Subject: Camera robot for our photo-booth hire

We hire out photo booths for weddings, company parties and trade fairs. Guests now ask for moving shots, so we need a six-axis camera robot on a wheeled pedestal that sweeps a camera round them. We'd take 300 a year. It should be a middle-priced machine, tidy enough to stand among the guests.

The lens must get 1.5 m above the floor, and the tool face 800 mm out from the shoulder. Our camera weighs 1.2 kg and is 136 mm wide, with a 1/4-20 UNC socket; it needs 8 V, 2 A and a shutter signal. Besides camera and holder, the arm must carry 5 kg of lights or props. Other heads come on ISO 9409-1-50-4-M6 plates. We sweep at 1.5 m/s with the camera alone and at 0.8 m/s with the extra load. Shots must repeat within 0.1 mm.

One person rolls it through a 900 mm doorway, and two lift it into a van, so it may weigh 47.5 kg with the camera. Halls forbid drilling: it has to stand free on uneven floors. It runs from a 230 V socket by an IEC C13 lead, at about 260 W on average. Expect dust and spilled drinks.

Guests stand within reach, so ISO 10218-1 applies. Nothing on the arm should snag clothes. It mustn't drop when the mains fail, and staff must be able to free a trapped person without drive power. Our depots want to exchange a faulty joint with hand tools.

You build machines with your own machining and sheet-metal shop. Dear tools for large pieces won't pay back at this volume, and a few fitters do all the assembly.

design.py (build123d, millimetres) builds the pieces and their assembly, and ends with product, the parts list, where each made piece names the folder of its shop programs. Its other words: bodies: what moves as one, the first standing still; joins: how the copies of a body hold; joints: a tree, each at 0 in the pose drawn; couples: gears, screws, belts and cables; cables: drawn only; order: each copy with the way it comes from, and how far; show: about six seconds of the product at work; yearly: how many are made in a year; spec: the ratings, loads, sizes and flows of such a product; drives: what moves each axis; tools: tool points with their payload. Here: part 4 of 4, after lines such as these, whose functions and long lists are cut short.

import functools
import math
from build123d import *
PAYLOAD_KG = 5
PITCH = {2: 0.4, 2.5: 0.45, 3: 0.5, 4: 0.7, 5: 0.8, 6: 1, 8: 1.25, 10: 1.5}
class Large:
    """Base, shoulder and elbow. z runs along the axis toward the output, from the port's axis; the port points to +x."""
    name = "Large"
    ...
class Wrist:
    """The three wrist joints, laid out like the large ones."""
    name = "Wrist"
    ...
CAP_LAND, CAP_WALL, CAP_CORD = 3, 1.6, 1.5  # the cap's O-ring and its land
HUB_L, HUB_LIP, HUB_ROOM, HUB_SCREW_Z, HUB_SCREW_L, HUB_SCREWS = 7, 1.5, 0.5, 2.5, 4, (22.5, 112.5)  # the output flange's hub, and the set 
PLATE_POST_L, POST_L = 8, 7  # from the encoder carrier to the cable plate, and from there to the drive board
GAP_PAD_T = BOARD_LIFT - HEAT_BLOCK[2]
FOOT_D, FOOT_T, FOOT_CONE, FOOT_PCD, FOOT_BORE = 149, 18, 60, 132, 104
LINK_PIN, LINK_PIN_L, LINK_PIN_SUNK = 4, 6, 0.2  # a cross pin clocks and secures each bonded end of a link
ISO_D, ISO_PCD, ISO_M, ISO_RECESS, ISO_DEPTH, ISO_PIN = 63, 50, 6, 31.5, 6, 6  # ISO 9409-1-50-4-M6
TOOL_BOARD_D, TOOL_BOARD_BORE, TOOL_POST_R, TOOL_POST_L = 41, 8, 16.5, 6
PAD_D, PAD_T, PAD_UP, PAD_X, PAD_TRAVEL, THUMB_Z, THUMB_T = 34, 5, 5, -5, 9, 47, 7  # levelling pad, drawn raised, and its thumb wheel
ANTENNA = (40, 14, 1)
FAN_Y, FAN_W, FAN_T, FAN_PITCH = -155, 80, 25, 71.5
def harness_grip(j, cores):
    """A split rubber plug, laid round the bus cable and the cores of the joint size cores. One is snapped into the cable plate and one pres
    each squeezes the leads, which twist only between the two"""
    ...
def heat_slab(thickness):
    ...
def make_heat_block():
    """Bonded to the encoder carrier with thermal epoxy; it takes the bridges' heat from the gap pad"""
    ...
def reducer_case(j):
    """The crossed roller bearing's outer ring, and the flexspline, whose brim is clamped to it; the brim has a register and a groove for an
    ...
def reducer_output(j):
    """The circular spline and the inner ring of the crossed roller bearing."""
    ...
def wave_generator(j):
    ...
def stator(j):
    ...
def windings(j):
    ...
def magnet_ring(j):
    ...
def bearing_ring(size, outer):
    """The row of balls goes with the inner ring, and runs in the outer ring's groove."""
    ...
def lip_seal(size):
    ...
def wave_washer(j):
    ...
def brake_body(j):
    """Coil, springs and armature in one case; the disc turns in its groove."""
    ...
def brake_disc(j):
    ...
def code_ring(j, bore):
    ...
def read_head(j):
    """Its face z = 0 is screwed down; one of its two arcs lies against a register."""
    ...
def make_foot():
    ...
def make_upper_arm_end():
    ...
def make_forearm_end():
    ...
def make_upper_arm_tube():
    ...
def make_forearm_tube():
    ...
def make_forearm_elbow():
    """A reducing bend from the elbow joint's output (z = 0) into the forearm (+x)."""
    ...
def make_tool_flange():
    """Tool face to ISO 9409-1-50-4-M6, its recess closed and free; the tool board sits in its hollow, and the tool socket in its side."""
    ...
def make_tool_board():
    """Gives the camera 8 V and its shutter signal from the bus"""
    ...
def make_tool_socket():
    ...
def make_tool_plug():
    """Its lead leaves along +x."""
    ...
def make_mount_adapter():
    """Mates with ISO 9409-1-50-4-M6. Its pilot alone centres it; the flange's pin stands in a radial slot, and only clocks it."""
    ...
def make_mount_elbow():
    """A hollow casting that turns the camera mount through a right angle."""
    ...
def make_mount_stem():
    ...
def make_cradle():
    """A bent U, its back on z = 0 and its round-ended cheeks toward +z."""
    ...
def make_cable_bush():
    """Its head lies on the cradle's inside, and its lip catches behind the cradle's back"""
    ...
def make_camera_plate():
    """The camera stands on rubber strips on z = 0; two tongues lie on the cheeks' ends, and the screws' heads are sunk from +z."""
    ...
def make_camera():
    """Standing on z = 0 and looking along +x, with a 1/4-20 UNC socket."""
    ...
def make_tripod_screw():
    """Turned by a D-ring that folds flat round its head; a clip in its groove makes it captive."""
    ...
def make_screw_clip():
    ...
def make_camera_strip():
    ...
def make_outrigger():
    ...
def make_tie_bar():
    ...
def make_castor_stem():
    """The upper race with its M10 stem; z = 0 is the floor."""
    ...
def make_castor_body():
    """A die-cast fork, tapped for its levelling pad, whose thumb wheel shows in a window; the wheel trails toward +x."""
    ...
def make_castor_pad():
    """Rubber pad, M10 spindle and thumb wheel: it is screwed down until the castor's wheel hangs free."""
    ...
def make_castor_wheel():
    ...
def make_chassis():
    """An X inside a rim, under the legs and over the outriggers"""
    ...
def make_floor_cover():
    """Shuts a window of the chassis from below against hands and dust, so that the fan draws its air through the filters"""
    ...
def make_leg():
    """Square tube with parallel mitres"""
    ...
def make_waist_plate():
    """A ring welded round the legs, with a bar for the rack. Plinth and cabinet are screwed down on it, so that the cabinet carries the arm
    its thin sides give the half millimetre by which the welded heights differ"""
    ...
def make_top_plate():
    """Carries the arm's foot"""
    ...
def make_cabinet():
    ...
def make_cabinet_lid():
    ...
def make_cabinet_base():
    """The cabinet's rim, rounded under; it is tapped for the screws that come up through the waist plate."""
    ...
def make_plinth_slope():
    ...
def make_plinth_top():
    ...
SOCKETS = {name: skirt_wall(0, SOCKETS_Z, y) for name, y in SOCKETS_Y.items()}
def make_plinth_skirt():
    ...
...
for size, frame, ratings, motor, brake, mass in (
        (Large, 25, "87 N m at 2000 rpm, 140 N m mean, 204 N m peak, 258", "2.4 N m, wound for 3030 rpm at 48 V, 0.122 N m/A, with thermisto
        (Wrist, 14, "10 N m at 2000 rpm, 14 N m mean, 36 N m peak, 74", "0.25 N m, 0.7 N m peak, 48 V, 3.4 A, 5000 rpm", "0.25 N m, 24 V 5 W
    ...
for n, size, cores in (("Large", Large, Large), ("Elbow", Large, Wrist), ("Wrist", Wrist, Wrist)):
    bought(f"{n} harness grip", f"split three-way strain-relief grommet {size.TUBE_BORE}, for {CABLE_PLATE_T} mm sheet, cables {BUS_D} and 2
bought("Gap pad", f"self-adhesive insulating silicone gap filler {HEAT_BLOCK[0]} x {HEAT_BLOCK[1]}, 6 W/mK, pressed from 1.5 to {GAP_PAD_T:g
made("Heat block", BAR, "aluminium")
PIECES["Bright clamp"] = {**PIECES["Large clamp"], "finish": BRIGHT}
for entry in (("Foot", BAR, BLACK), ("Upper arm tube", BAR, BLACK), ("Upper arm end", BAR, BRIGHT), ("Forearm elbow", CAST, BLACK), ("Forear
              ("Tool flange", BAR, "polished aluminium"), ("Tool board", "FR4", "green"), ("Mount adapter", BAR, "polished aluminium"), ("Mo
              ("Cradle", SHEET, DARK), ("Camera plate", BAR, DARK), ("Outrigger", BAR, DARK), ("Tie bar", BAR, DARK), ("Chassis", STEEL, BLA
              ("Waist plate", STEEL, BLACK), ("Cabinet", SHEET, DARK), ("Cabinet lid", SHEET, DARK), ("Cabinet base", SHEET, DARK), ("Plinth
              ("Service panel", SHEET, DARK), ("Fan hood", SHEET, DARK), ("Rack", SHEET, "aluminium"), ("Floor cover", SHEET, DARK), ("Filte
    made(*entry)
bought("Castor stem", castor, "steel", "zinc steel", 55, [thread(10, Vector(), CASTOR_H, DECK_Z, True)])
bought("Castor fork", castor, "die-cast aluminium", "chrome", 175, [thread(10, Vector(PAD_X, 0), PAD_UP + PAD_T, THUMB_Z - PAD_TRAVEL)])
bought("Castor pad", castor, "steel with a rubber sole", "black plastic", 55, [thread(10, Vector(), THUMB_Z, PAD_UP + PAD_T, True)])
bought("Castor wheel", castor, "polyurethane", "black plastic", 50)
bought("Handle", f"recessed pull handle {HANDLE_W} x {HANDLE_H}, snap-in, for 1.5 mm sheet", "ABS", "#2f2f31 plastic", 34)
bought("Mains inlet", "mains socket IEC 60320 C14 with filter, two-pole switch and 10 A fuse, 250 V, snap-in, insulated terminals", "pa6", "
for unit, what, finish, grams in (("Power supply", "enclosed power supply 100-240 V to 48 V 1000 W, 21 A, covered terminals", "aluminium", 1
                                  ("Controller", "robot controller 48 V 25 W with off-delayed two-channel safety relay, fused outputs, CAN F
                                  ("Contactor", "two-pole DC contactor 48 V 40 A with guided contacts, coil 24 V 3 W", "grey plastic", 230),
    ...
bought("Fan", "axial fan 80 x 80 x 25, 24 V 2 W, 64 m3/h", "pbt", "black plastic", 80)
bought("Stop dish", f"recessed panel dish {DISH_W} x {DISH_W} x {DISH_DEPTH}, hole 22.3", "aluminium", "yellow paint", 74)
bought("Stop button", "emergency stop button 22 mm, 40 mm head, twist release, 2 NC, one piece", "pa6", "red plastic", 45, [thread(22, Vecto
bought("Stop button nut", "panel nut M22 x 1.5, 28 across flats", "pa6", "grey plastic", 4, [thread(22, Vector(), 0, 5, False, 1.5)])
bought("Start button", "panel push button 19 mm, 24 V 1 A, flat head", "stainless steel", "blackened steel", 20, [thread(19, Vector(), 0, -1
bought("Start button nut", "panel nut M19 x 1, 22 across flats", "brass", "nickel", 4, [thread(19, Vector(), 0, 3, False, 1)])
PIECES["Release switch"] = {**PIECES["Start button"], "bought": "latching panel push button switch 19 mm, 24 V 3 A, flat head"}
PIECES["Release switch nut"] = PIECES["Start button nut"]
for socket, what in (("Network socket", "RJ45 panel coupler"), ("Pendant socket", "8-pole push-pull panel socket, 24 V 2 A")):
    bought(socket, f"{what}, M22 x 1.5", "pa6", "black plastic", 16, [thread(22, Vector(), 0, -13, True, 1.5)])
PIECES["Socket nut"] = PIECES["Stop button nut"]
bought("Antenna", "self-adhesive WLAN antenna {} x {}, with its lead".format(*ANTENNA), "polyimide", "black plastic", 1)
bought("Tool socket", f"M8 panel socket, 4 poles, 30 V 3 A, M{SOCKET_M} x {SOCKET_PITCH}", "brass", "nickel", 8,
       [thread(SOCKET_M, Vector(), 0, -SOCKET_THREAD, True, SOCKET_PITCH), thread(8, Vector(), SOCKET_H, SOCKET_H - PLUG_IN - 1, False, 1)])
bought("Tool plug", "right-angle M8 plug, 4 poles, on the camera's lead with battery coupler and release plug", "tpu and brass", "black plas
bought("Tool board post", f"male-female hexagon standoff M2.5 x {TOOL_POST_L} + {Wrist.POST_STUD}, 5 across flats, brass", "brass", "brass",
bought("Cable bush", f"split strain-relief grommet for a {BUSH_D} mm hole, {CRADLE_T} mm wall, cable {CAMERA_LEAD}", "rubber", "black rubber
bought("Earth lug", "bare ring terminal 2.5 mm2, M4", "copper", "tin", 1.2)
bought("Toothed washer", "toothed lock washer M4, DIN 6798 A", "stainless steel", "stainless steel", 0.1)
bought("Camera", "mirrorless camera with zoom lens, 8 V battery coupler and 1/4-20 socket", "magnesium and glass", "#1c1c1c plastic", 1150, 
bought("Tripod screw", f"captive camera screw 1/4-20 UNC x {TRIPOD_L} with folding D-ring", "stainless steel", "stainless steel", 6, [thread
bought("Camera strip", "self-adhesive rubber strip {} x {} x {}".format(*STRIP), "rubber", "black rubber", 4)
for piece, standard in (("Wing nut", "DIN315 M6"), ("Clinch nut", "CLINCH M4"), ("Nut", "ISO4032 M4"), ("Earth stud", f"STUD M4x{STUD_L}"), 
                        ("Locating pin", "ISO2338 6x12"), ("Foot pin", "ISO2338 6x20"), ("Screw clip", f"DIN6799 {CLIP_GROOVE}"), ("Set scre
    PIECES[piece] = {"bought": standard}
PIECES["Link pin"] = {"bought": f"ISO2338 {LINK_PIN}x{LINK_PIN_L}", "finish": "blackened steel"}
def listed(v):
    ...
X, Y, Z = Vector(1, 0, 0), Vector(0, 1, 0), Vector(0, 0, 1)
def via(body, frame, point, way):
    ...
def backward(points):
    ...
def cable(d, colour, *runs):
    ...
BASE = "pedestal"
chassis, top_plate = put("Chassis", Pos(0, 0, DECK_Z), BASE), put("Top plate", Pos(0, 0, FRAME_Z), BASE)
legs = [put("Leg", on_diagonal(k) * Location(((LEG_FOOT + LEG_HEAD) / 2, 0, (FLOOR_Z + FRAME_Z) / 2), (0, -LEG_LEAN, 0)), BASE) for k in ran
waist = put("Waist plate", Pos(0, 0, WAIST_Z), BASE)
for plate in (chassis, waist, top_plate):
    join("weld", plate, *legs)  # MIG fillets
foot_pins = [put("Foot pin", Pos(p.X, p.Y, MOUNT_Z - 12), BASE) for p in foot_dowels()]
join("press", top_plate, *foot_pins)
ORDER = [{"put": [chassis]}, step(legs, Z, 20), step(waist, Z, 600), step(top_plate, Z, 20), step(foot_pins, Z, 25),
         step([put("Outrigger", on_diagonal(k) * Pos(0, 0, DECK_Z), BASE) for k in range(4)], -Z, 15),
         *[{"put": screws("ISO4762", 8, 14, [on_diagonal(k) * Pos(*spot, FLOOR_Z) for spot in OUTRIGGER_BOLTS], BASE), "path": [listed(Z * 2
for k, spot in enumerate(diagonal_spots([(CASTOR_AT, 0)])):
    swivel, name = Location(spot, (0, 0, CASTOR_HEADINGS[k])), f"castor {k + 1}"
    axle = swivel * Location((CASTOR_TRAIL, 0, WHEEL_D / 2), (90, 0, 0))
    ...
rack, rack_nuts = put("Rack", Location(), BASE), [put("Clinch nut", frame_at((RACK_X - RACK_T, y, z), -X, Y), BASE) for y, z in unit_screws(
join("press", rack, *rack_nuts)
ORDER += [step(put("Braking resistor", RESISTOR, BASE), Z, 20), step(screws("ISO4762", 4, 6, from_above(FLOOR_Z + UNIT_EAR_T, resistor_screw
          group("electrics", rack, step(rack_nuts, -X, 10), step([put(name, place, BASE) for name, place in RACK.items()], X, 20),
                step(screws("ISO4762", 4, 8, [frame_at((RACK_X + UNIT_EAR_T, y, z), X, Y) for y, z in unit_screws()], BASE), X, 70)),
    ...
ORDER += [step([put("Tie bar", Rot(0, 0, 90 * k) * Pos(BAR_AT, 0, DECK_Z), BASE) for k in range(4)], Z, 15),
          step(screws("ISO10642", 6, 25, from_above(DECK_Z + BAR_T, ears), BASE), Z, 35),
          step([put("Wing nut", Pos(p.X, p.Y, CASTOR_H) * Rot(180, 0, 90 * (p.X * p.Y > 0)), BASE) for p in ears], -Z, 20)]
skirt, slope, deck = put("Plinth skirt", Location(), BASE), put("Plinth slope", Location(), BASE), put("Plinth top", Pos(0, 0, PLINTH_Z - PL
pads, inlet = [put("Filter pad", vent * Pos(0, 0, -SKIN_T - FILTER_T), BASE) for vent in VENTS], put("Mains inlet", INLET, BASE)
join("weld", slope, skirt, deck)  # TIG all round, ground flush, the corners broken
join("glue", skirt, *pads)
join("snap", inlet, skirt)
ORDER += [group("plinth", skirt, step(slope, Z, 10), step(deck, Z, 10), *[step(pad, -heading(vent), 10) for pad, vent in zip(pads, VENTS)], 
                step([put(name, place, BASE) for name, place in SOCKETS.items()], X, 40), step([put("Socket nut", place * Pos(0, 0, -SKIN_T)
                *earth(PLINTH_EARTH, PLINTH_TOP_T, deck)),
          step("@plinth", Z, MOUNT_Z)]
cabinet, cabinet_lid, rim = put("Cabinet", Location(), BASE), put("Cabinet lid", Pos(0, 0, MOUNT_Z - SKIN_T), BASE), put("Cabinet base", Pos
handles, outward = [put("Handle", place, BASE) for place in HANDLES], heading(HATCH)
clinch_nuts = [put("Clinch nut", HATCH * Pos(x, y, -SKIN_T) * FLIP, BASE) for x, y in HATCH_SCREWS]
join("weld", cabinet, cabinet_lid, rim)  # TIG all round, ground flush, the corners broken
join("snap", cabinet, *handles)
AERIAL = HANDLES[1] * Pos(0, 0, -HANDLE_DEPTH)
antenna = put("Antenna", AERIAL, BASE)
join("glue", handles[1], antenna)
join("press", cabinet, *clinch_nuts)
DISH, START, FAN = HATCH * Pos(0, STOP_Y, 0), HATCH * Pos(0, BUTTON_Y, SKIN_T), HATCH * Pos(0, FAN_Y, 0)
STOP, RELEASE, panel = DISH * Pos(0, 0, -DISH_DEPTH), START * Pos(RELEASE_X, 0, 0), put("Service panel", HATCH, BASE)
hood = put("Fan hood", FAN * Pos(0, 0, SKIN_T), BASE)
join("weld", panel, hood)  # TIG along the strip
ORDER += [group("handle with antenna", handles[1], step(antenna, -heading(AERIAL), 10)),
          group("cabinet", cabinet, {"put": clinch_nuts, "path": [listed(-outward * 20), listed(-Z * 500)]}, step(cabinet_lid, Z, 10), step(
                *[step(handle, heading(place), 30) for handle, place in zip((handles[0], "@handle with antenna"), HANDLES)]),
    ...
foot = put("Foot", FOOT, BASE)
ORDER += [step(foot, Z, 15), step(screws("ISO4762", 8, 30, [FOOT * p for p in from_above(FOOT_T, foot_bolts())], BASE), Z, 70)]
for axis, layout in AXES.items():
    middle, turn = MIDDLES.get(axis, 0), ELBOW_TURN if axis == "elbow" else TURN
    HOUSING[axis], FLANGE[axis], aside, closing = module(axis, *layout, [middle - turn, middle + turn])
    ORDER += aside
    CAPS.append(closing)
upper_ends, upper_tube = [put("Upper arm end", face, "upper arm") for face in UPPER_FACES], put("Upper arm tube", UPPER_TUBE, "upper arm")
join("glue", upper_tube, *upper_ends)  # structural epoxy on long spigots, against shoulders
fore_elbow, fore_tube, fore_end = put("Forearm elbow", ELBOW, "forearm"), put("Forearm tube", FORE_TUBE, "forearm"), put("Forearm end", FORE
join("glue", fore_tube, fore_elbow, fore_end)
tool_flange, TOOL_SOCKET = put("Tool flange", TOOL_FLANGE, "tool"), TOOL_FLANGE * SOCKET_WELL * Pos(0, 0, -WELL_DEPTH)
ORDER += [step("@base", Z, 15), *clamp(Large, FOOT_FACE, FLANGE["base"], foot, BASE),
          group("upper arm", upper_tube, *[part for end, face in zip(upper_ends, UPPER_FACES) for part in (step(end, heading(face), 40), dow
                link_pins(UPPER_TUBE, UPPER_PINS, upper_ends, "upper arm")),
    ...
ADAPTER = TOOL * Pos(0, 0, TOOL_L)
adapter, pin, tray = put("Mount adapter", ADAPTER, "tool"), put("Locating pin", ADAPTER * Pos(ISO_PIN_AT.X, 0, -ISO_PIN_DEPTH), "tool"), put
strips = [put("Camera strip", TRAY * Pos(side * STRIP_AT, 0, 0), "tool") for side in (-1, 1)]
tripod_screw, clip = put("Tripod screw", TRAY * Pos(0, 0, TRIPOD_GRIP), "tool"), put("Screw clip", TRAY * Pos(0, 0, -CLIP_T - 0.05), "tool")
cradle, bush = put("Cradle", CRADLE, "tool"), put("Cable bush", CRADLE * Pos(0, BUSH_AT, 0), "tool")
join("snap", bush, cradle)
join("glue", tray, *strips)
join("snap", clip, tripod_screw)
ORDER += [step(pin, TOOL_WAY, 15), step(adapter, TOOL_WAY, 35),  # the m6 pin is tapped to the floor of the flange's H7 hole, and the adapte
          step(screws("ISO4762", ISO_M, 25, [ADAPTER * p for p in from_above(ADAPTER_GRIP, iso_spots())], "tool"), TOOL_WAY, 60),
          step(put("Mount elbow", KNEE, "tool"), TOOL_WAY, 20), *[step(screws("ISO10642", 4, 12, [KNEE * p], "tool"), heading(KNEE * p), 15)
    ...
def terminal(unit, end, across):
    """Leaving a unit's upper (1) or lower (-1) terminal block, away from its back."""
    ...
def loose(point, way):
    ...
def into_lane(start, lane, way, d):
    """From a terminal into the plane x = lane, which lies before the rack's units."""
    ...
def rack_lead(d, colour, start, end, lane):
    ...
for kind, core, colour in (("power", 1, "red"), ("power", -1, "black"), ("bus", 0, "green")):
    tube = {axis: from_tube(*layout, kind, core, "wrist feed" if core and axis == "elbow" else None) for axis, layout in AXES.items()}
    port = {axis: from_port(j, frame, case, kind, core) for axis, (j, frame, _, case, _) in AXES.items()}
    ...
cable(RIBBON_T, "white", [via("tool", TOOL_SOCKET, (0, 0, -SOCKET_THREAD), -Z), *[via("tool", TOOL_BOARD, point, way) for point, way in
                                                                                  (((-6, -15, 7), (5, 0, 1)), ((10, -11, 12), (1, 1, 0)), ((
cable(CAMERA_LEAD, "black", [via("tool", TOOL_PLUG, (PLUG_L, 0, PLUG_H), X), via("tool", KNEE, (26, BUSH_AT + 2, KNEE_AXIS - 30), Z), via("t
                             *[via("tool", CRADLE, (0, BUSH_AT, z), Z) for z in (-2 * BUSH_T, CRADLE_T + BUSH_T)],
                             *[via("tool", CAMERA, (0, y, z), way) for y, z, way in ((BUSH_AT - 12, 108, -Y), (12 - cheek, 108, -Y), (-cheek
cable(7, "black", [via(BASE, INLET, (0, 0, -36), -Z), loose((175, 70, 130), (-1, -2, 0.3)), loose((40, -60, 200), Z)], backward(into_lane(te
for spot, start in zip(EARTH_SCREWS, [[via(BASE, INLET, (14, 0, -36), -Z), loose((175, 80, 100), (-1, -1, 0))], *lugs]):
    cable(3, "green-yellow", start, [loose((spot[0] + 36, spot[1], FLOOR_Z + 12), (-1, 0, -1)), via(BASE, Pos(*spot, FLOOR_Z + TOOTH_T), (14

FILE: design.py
for d, colour, start, end, lane in ((5, "red", terminal("Power supply", 1, 20), terminal("Backup battery", 1, -7), 72),
                                    (5, "red", terminal("Backup battery", -1, 9), terminal("Circuit breaker", 1, 0), 44),
                                    (5, "red", terminal("Circuit breaker", -1, 0), terminal("Contactor", -1, 2), 44),
                                    (4, "red", terminal("Contactor", 1, -10), terminal("Brake chopper", -1, 0), 44),
                                    (4, "red", terminal("Backup battery", 1, 7), terminal("Controller", -1, 37), 54),
                                    (2, "violet", via(BASE, RELEASE, (3, 0, -32), -Z), terminal("Backup battery", -1, -6), 66),
                                    (2, "violet", via(BASE, RELEASE, (-3, 0, -32), -Z), terminal("Contactor", 1, 1), 66),
                                    (4, "yellow", via(BASE, STOP, (0, 0, -42), -Z), terminal("Controller", -1, 18), 49),
                                    (3, "grey", via(BASE, START, (0, 0, -32), -Z), terminal("Controller", -1, 8), 58),
                                    *[(1.5, colour, via(BASE, FAN, (side, 0, -FAN_T), -Z), terminal("Controller", -1, side), 52) for side, colour in ((-1, "black"), (1, "red"))]):
    rack_lead(d, colour, start, end, lane)
for d, colour, start, lane, across in ((4, "white", terminal("Brake chopper", 1, 4), 76, -9), (3, "blue", terminal("Controller", -1, 28), 82, 0), (3, "blue", terminal("Contactor", -1, -12), 52, 9)):
    cable(d, colour, into_lane(start, lane, -Z, d), [loose((lane, start[1][1], 220), -Z), loose((5, 50, 160 - across), (-3, 1, 0))], backward([terminal("Braking resistor", 1, across)]))
for place, colour, across in zip(SOCKETS.values(), ("blue", "yellow"), (-12, -24)):
    cable(5, colour, [via(BASE, place, (0, 0, -30), -Z), loose((62, across, 220), Z)], backward(into_lane(terminal("Controller", -1, across), 62, -Z, 5)))
cable(1.2, "grey", [via(BASE, AERIAL, (0, 0, -ANTENNA[2]), -Z), loose((20, 75, 660), (1, -1, 2))], backward(into_lane(terminal("Controller", 1, 20), 32, Y, 1.2)))


def copies(piece, shape):
    return [place * shape for place in PLACES[piece]]


if __name__ == "__main__":
    assembly = Compound(children=[
        *copies("Large bearing plate", make_large_bearing_plate()),  # Large bearing plate
        *copies("Large cable plate", make_large_cable_plate()),  # Large cable plate
        *copies("Large cable tube", make_large_cable_tube()),  # Large cable tube
        *copies("Large cap", make_large_cap()),  # Large cap
        *copies("Large clamp", make_large_clamp()),  # Large clamp
        *copies("Large drive board", make_large_drive_board()),  # Large drive board
        *copies("Large encoder carrier", make_large_encoder_carrier()),  # Large encoder carrier
        *copies("Large housing", make_large_housing()),  # Large housing
        *copies("Large motor carrier", make_large_motor_carrier()),  # Large motor carrier
        *copies("Large output flange", make_large_output_flange()),  # Large output flange
        *copies("Large rotor shaft", make_large_rotor_shaft()),  # Large rotor shaft
        *copies("Large board post", standoff(Large.POST_M, Large.POST_AF, POST_L, Large.POST_STUD)),  # Large board post
        *copies("Large brake", brake_body(Large)),  # Large brake
        *copies("Large brake disc", brake_disc(Large)),  # Large brake disc
        *copies("Large cap seal", o_ring(Large.D - 2 * Large.WALL, CAP_CORD)),  # Large cap seal
        *copies("Large dowel", dowel(Large.DOWEL, Large.DOWEL_L)),  # Large dowel
        *copies("Large front bearing inner ring", bearing_ring(Large.FRONT_BEARING, False)),  # Large front bearing inner ring
        *copies("Large front bearing outer ring", bearing_ring(Large.FRONT_BEARING, True)),  # Large front bearing outer ring
        *copies("Large link seal", o_ring(*Large.LINK_SEAL)),  # Large link seal
        *copies("Large lip seal", lip_seal(Large.LIP_SEAL)),  # Large lip seal
        *copies("Large magnet rotor", magnet_ring(Large)),  # Large magnet rotor
        *copies("Large motor code ring", code_ring(Large, Large.RING_BORE)),  # Large motor code ring
        *copies("Large nose seal", lip_seal(Large.NOSE_SEAL)),  # Large nose seal
        *copies("Large output code ring", code_ring(Large, Large.TUBE_SEAT)),  # Large output code ring
        *copies("Large output seal", lip_seal(Large.OUT_SEAL)),  # Large output seal
        *copies("Large plate post", standoff(Large.POST_M, Large.POST_AF, PLATE_POST_L, Large.POST_STUD)),  # Large plate post
        *copies("Large plate seal", o_ring(*Large.PLATE_SEAL)),  # Large plate seal
        *copies("Large read head", read_head(Large)),  # Large read head
        *copies("Large rear bearing inner ring", bearing_ring(Large.REAR_BEARING, False)),  # Large rear bearing inner ring
        *copies("Large rear bearing outer ring", bearing_ring(Large.REAR_BEARING, True)),  # Large rear bearing outer ring
        *copies("Large reducer case", reducer_case(Large)),  # Large reducer case
        *copies("Large reducer output", reducer_output(Large)),  # Large reducer output
        *copies("Large stator", stator(Large)),  # Large stator
        *copies("Large tube bearing inner ring", bearing_ring(Large.TUBE_BEARING, False)),  # Large tube bearing inner ring
        *copies("Large tube bearing outer ring", bearing_ring(Large.TUBE_BEARING, True)),  # Large tube bearing outer ring
        *copies("Large harness grip", harness_grip(Large, Large)),  # Large harness grip
        *copies("Elbow harness grip", harness_grip(Large, Wrist)),  # Elbow harness grip
        *copies("Large wave generator", wave_generator(Large)),  # Large wave generator
        *copies("Large wave washer", wave_washer(Large)),  # Large wave washer
        *copies("Large windings", windings(Large)),  # Large windings
        *copies("Wrist bearing plate", make_wrist_bearing_plate()),  # Wrist bearing plate
        *copies("Wrist cable plate", make_wrist_cable_plate()),  # Wrist cable plate
        *copies("Wrist cable tube", make_wrist_cable_tube()),  # Wrist cable tube
        *copies("Wrist cap", make_wrist_cap()),  # Wrist cap
        *copies("Wrist clamp", make_wrist_clamp()),  # Wrist clamp
        *copies("Wrist drive board", make_wrist_drive_board()),  # Wrist drive board
        *copies("Wrist encoder carrier", make_wrist_encoder_carrier()),  # Wrist encoder carrier
        *copies("Wrist housing", make_wrist_housing()),  # Wrist housing
        *copies("Wrist motor carrier", make_wrist_motor_carrier()),  # Wrist motor carrier
        *copies("Wrist output flange", make_wrist_output_flange()),  # Wrist output flange
        *copies("Wrist rotor shaft", make_wrist_rotor_shaft()),  # Wrist rotor shaft
        *copies("Wrist board post", standoff(Wrist.POST_M, Wrist.POST_AF, POST_L, Wrist.POST_STUD)),  # Wrist board post
        *copies("Wrist brake", brake_body(Wrist)),  # Wrist brake
        *copies("Wrist brake disc", brake_disc(Wrist)),  # Wrist brake disc
        *copies("Wrist cap seal", o_ring(Wrist.D - 2 * Wrist.WALL, CAP_CORD)),  # Wrist cap seal
        *copies("Wrist dowel", dowel(Wrist.DOWEL, Wrist.DOWEL_L)),  # Wrist dowel
        *copies("Wrist front bearing inner ring", bearing_ring(Wrist.FRONT_BEARING, False)),  # Wrist front bearing inner ring
        *copies("Wrist front bearing outer ring", bearing_ring(Wrist.FRONT_BEARING, True)),  # Wrist front bearing outer ring
        *copies("Wrist link seal", o_ring(*Wrist.LINK_SEAL)),  # Wrist link seal
        *copies("Wrist lip seal", lip_seal(Wrist.LIP_SEAL)),  # Wrist lip seal
        *copies("Wrist magnet rotor", magnet_ring(Wrist)),  # Wrist magnet rotor
        *copies("Wrist motor code ring", code_ring(Wrist, Wrist.RING_BORE)),  # Wrist motor code ring
        *copies("Wrist nose seal", lip_seal(Wrist.NOSE_SEAL)),  # Wrist nose seal
        *copies("Wrist output code ring", code_ring(Wrist, Wrist.TUBE_SEAT)),  # Wrist output code ring
        *copies("Wrist output seal", lip_seal(Wrist.OUT_SEAL)),  # Wrist output seal
        *copies("Wrist plate post", standoff(Wrist.POST_M, Wrist.POST_AF, PLATE_POST_L, Wrist.POST_STUD)),  # Wrist plate post
        *copies("Wrist plate seal", o_ring(*Wrist.PLATE_SEAL)),  # Wrist plate seal
        *copies("Wrist read head", read_head(Wrist)),  # Wrist read head
        *copies("Wrist rear bearing inner ring", bearing_ring(Wrist.REAR_BEARING, False)),  # Wrist rear bearing inner ring
        *copies("Wrist rear bearing outer ring", bearing_ring(Wrist.REAR_BEARING, True)),  # Wrist rear bearing outer ring
        *copies("Wrist reducer case", reducer_case(Wrist)),  # Wrist reducer case
        *copies("Wrist reducer output", reducer_output(Wrist)),  # Wrist reducer output
        *copies("Wrist stator", stator(Wrist)),  # Wrist stator
        *copies("Wrist tube bearing inner ring", bearing_ring(Wrist.TUBE_BEARING, False)),  # Wrist tube bearing inner ring
        *copies("Wrist tube bearing outer ring", bearing_ring(Wrist.TUBE_BEARING, True)),  # Wrist tube bearing outer ring
        *copies("Wrist harness grip", harness_grip(Wrist, Wrist)),  # Wrist harness grip
        *copies("Wrist wave generator", wave_generator(Wrist)),  # Wrist wave generator
        *copies("Wrist wave washer", wave_washer(Wrist)),  # Wrist wave washer
        *copies("Wrist windings", windings(Wrist)),  # Wrist windings
        *copies("Bright clamp", make_large_clamp()),  # Bright clamp
        *copies("Cabinet", make_cabinet()),  # Cabinet
        *copies("Cabinet base", make_cabinet_base()),  # Cabinet base
        *copies("Cabinet lid", make_cabinet_lid()),  # Cabinet lid
        *copies("Camera plate", make_camera_plate()),  # Camera plate
        *copies("Chassis", make_chassis()),  # Chassis
        *copies("Cradle", make_cradle()),  # Cradle
        *copies("Fan hood", make_fan_hood()),  # Fan hood
        *copies("Filter pad", make_filter_pad()),  # Filter pad
        *copies("Floor cover", make_floor_cover()),  # Floor cover
        *copies("Foot", make_foot()),  # Foot
        *copies("Forearm elbow", make_forearm_elbow()),  # Forearm elbow
        *copies("Forearm end", make_forearm_end()),  # Forearm end
        *copies("Forearm tube", make_forearm_tube()),  # Forearm tube
        *copies("Heat block", make_heat_block()),  # Heat block
        *copies("Leg", make_leg()),  # Leg
        *copies("Mount adapter", make_mount_adapter()),  # Mount adapter
        *copies("Mount elbow", make_mount_elbow()),  # Mount elbow
        *copies("Mount stem", make_mount_stem()),  # Mount stem
        *copies("Outrigger", make_outrigger()),  # Outrigger
        *copies("Plinth skirt", make_plinth_skirt()),  # Plinth skirt
        *copies("Plinth slope", make_plinth_slope()),  # Plinth slope
        *copies("Plinth top", make_plinth_top()),  # Plinth top
        *copies("Rack", make_rack()),  # Rack
        *copies("Service panel", make_service_panel()),  # Service panel
        *copies("Tie bar", make_tie_bar()),  # Tie bar
        *copies("Tool board", make_tool_board()),  # Tool board
        *copies("Tool flange", make_tool_flange()),  # Tool flange
        *copies("Top plate", make_top_plate()),  # Top plate
        *copies("Upper arm end", make_upper_arm_end()),  # Upper arm end
        *copies("Upper arm tube", make_upper_arm_tube()),  # Upper arm tube
        *copies("Waist plate", make_waist_plate()),  # Waist plate
        *copies("Antenna", make_antenna()),  # Antenna
        *copies("Backup battery", rack_unit("Backup battery")),  # Backup battery
        *copies("Brake chopper", rack_unit("Brake chopper")),  # Brake chopper
        *copies("Braking resistor", rack_unit("Braking resistor")),  # Braking resistor
        *copies("Cable bush", make_cable_bush()),  # Cable bush
        *copies("Camera", make_camera()),  # Camera
        *copies("Camera strip", make_camera_strip()),  # Camera strip
        *copies("Castor fork", make_castor_body()),  # Castor fork
        *copies("Castor pad", make_castor_pad()),  # Castor pad
        *copies("Castor stem", make_castor_stem()),  # Castor stem
        *copies("Castor wheel", make_castor_wheel()),  # Castor wheel
        *copies("Circuit breaker", rack_unit("Circuit breaker")),  # Circuit breaker
        *copies("Clinch nut", make_clinch_nut()),  # Clinch nut
        *copies("Contactor", rack_unit("Contactor")),  # Contactor
        *copies("Controller", rack_unit("Controller")),  # Controller
        *copies("Earth lug", make_earth_lug()),  # Earth lug
        *copies("Earth stud", make_earth_stud()),  # Earth stud
        *copies("Fan", make_fan()),  # Fan
        *copies("Foot pin", dowel(6, 20)),  # Foot pin
        *copies("Gap pad", heat_slab(GAP_PAD_T)),  # Gap pad
        *copies("Handle", make_handle()),  # Handle
        *copies("Link pin", dowel(LINK_PIN, LINK_PIN_L)),  # Link pin
        *copies("Locating pin", dowel(6, 12)),  # Locating pin
        *copies("Mains inlet", make_mains_inlet()),  # Mains inlet
        *copies("Network socket", make_network_socket()),  # Network socket
        *copies("Nut", nut(4, 7, 3.2)),  # Nut
        *copies("Pendant socket", make_pendant_socket()),  # Pendant socket
        *copies("Power supply", rack_unit("Power supply")),  # Power supply
        *copies("Rack shim", make_rack_shim()),  # Rack shim
        *copies("Release switch", make_start_button()),  # Release switch
        *copies("Release switch nut", nut(19, 22, 3)),  # Release switch nut
        *copies("Screw clip", make_screw_clip()),  # Screw clip
        *copies("Set screw", set_screw(3, HUB_SCREW_L)),  # Set screw
        *copies("Socket nut", nut(22, 28, 5)),  # Socket nut
        *copies("Start button", make_start_button()),  # Start button
        *copies("Start button nut", nut(19, 22, 3)),  # Start button nut
        *copies("Stop button", make_stop_button()),  # Stop button
        *copies("Stop button nut", nut(22, 28, 5)),  # Stop button nut
        *copies("Stop dish", make_stop_dish()),  # Stop dish
        *copies("Tool board post", standoff(Wrist.POST_M, Wrist.POST_AF, TOOL_POST_L, Wrist.POST_STUD)),  # Tool board post
        *copies("Tool plug", make_tool_plug()),  # Tool plug
        *copies("Tool socket", make_tool_socket()),  # Tool socket
        *copies("Toothed washer", make_toothed_washer()),  # Toothed washer
        *copies("Tripod screw", make_tripod_screw()),  # Tripod screw
        *copies("Wing nut", make_wing_nut()),  # Wing nut
        *copies("Button screw M2.5x6", screw("ISO7380", 2.5, 6)),  # Button screw M2.5x6
        *copies("Button screw M3x6", screw("ISO7380", 3, 6)),  # Button screw M3x6
        *copies("Button screw M4x30", screw("ISO7380", 4, 30)),  # Button screw M4x30
        *copies("Button screw M4x6", screw("ISO7380", 4, 6)),  # Button screw M4x6
        *copies("Button screw M4x8", screw("ISO7380", 4, 8)),  # Button screw M4x8
        *copies("Cap screw M2.5x16", screw("ISO4762", 2.5, 16)),  # Cap screw M2.5x16
        *copies("Cap screw M2.5x25", screw("ISO4762", 2.5, 25)),  # Cap screw M2.5x25
        *copies("Cap screw M2x5", screw("ISO4762", 2, 5)),  # Cap screw M2x5
        *copies("Cap screw M2x8", screw("ISO4762", 2, 8)),  # Cap screw M2x8
        *copies("Cap screw M3x10", screw("ISO4762", 3, 10)),  # Cap screw M3x10
        *copies("Cap screw M3x12", screw("ISO4762", 3, 12)),  # Cap screw M3x12
        *copies("Cap screw M3x16", screw("ISO4762", 3, 16)),  # Cap screw M3x16
        *copies("Cap screw M3x30", screw("ISO4762", 3, 30)),  # Cap screw M3x30
        *copies("Cap screw M4x12", screw("ISO4762", 4, 12)),  # Cap screw M4x12

        *copies("Cap screw M4x20", screw("ISO4762", 4, 20)),  # Cap screw M4x20
        *copies("Cap screw M4x35", screw("ISO4762", 4, 35)),  # Cap screw M4x35
        *copies("Cap screw M4x6", screw("ISO4762", 4, 6)),  # Cap screw M4x6
        *copies("Cap screw M4x8", screw("ISO4762", 4, 8)),  # Cap screw M4x8
        *copies("Cap screw M5x12", screw("ISO4762", 5, 12)),  # Cap screw M5x12
        *copies("Cap screw M5x50", screw("ISO4762", 5, 50)),  # Cap screw M5x50
        *copies("Cap screw M6x25", screw("ISO4762", 6, 25)),  # Cap screw M6x25
        *copies("Cap screw M8x14", screw("ISO4762", 8, 14)),  # Cap screw M8x14
        *copies("Cap screw M8x30", screw("ISO4762", 8, 30)),  # Cap screw M8x30
        *copies("Countersunk screw M3x12", screw("ISO10642", 3, 12)),  # Countersunk screw M3x12
        *copies("Countersunk screw M4x12", screw("ISO10642", 4, 12)),  # Countersunk screw M4x12
        *copies("Countersunk screw M6x25", screw("ISO10642", 6, 25)),  # Countersunk screw M6x25
    ])

product = {
    "name": "Six-axis camera robot on a wheeled pedestal",
    "yearly": 300,
    "pieces": PIECES,
    "bodies": BODIES,
    "joins": JOINS,
    "joints": JOINTS,
    "couples": COUPLES,
    # Through 101 to 1 at 70% a large motor gives 138 N m at 16 A and 207 at 24 A, a wrist motor 17 and 49; the ratings keep under these and under the reducers' mean and peak.
    # The brakes give 222 and 25 N m at the joints: 1.5 times the most that they must hold, and less than the reducers bear for a moment.
    # No hard stops: the controller keeps the ranges, and keeps the links off each other and off the cabinet.
    # With more than the camera on the arm, it lets it rest only where the shoulder carries no more than its rated torque.
    # The stand runs on its pads only. Its weight resists tipping with 175 to 190 N m, so the controller slows any move that would pass TOOL_SPEED, LOADED_SPEED or TIPPING_LIMIT.
    # If a drive fails at those speeds, its brake stops the shoulder within 15 degrees; two pads lift by less than 4 degrees, and settle. On a fixed site an M6 floor anchor goes through each outrigger's slot.
    "drives": DRIVES,
    "tools": [{"on": tool_flange, "at": listed(ADAPTER.position), "payload_kg": PAYLOAD_KG}],
    # Mains, 100 to 240 V, 10 A: inlet with switch and fuse -> power supply; its earth goes to the supply and to the chassis, and from there to plinth, cabinet and service panel (green-yellow).
    # 48 V, 21 A, from the power supply -> backup battery: -> controller, and -> 15 A circuit breaker -> contactor -> a red and a black PTFE core: 2.5 mm2 with XT30 plugs through the large joints,
    # and behind the 8 A fuse of the elbow's board 0.75 mm2 with 8.5 A Micro-Fit plugs through the wrist.
    # The brake chopper hangs on the arm's side of the contactor; from 51 V it switches the braking resistor (white) by itself.
    # 24 V, 1 A, from the controller: the resistor's thermostat and the contactor's coil in series (blue), so that a hot resistor cuts its own supply;
    # fan (red and black), start button (grey), and both channels of the stop button and of the pendant socket (yellow).
    # The operator's hand box, with a second stop button and an enabling switch on a 5 m lead, plugs in there and is left out. Network socket (blue) and antenna (grey) go to the controller.
    # The bus (green) runs from board to board beside the 48 V: a CAN FD pair, ground, and RUN, 48 V from the safety relay. RUN alone feeds the gate drivers: without it no bridge conducts.
    # On a stop, or on the battery when the mains fail, the drives ramp down within 1 s; then the relay drops RUN and the contactor, and the brakes close on a standing arm.
    # 24 V, 2 A, from the battery -> release switch (violet) -> the arm's side of the open contactor: with it the button under a joint's cap opens that one brake while it is held, and the bridges stay dead.
    # Each drive board makes 12 V, 5 V and 3.3 V, and feeds its motor (orange; 24 A peak on large joints, 5.5 A in the wrist), brake (red, pulsed to 24 V) and two read heads (white); a large one reads
    # its winding's thermistor (yellow). Both code rings are absolute, so a drive knows its rotor's angle and makes torque before its brake opens.
    # The tool board makes 8 V, 2 A and the shutter signal, which go by the tool socket (white) and down the outside of the mount to the camera's battery coupler and release (black).
    # Mains, supply, button and bus cables are drawn by their sheaths and flat leads by their thickness; the plugs on the leads are left out
    "cables": CABLES,
    # Pedestal pieces are welded, and then coated, before anything is pressed or screwed to them. The harness is threaded as each joint goes on, its grips are closed round it
    # at the middle of the joint's range with slack between them, and its crimped contacts are then clicked into their plugs
    "order": ORDER,
    "show": [{"move": {f"castor {k + 1} pad": 360 * PAD_UP / PITCH[10] for k in range(4)}, "seconds": 0.5},
             {"move": {"base": -80, "shoulder": -50, "elbow": -20, "wrist 1": -80, "wrist 2": 30}, "seconds": 1.5},
             {"move": {"base": 100, "shoulder": -70, "elbow": 10, "wrist 1": -70, "wrist 2": -40, "wrist 3": 15}, "seconds": 2},
             {"move": {"base": 20, "shoulder": -25, "elbow": -55, "wrist 1": -90, "wrist 2": 0, "wrist 3": -60}, "seconds": 1.5},
             {"move": {"base": 0, "shoulder": 0, "elbow": 0, "wrist 1": 0, "wrist 2": 0, "wrist 3": 0}, "seconds": 1.5}],
    "spec": {"grams": 47500, "volts": 230, "watts": 260, "mates": [[tool_flange, f"PCD {ISO_PCD}"], [foot, f"PCD {FOOT_PCD}"]]},
}
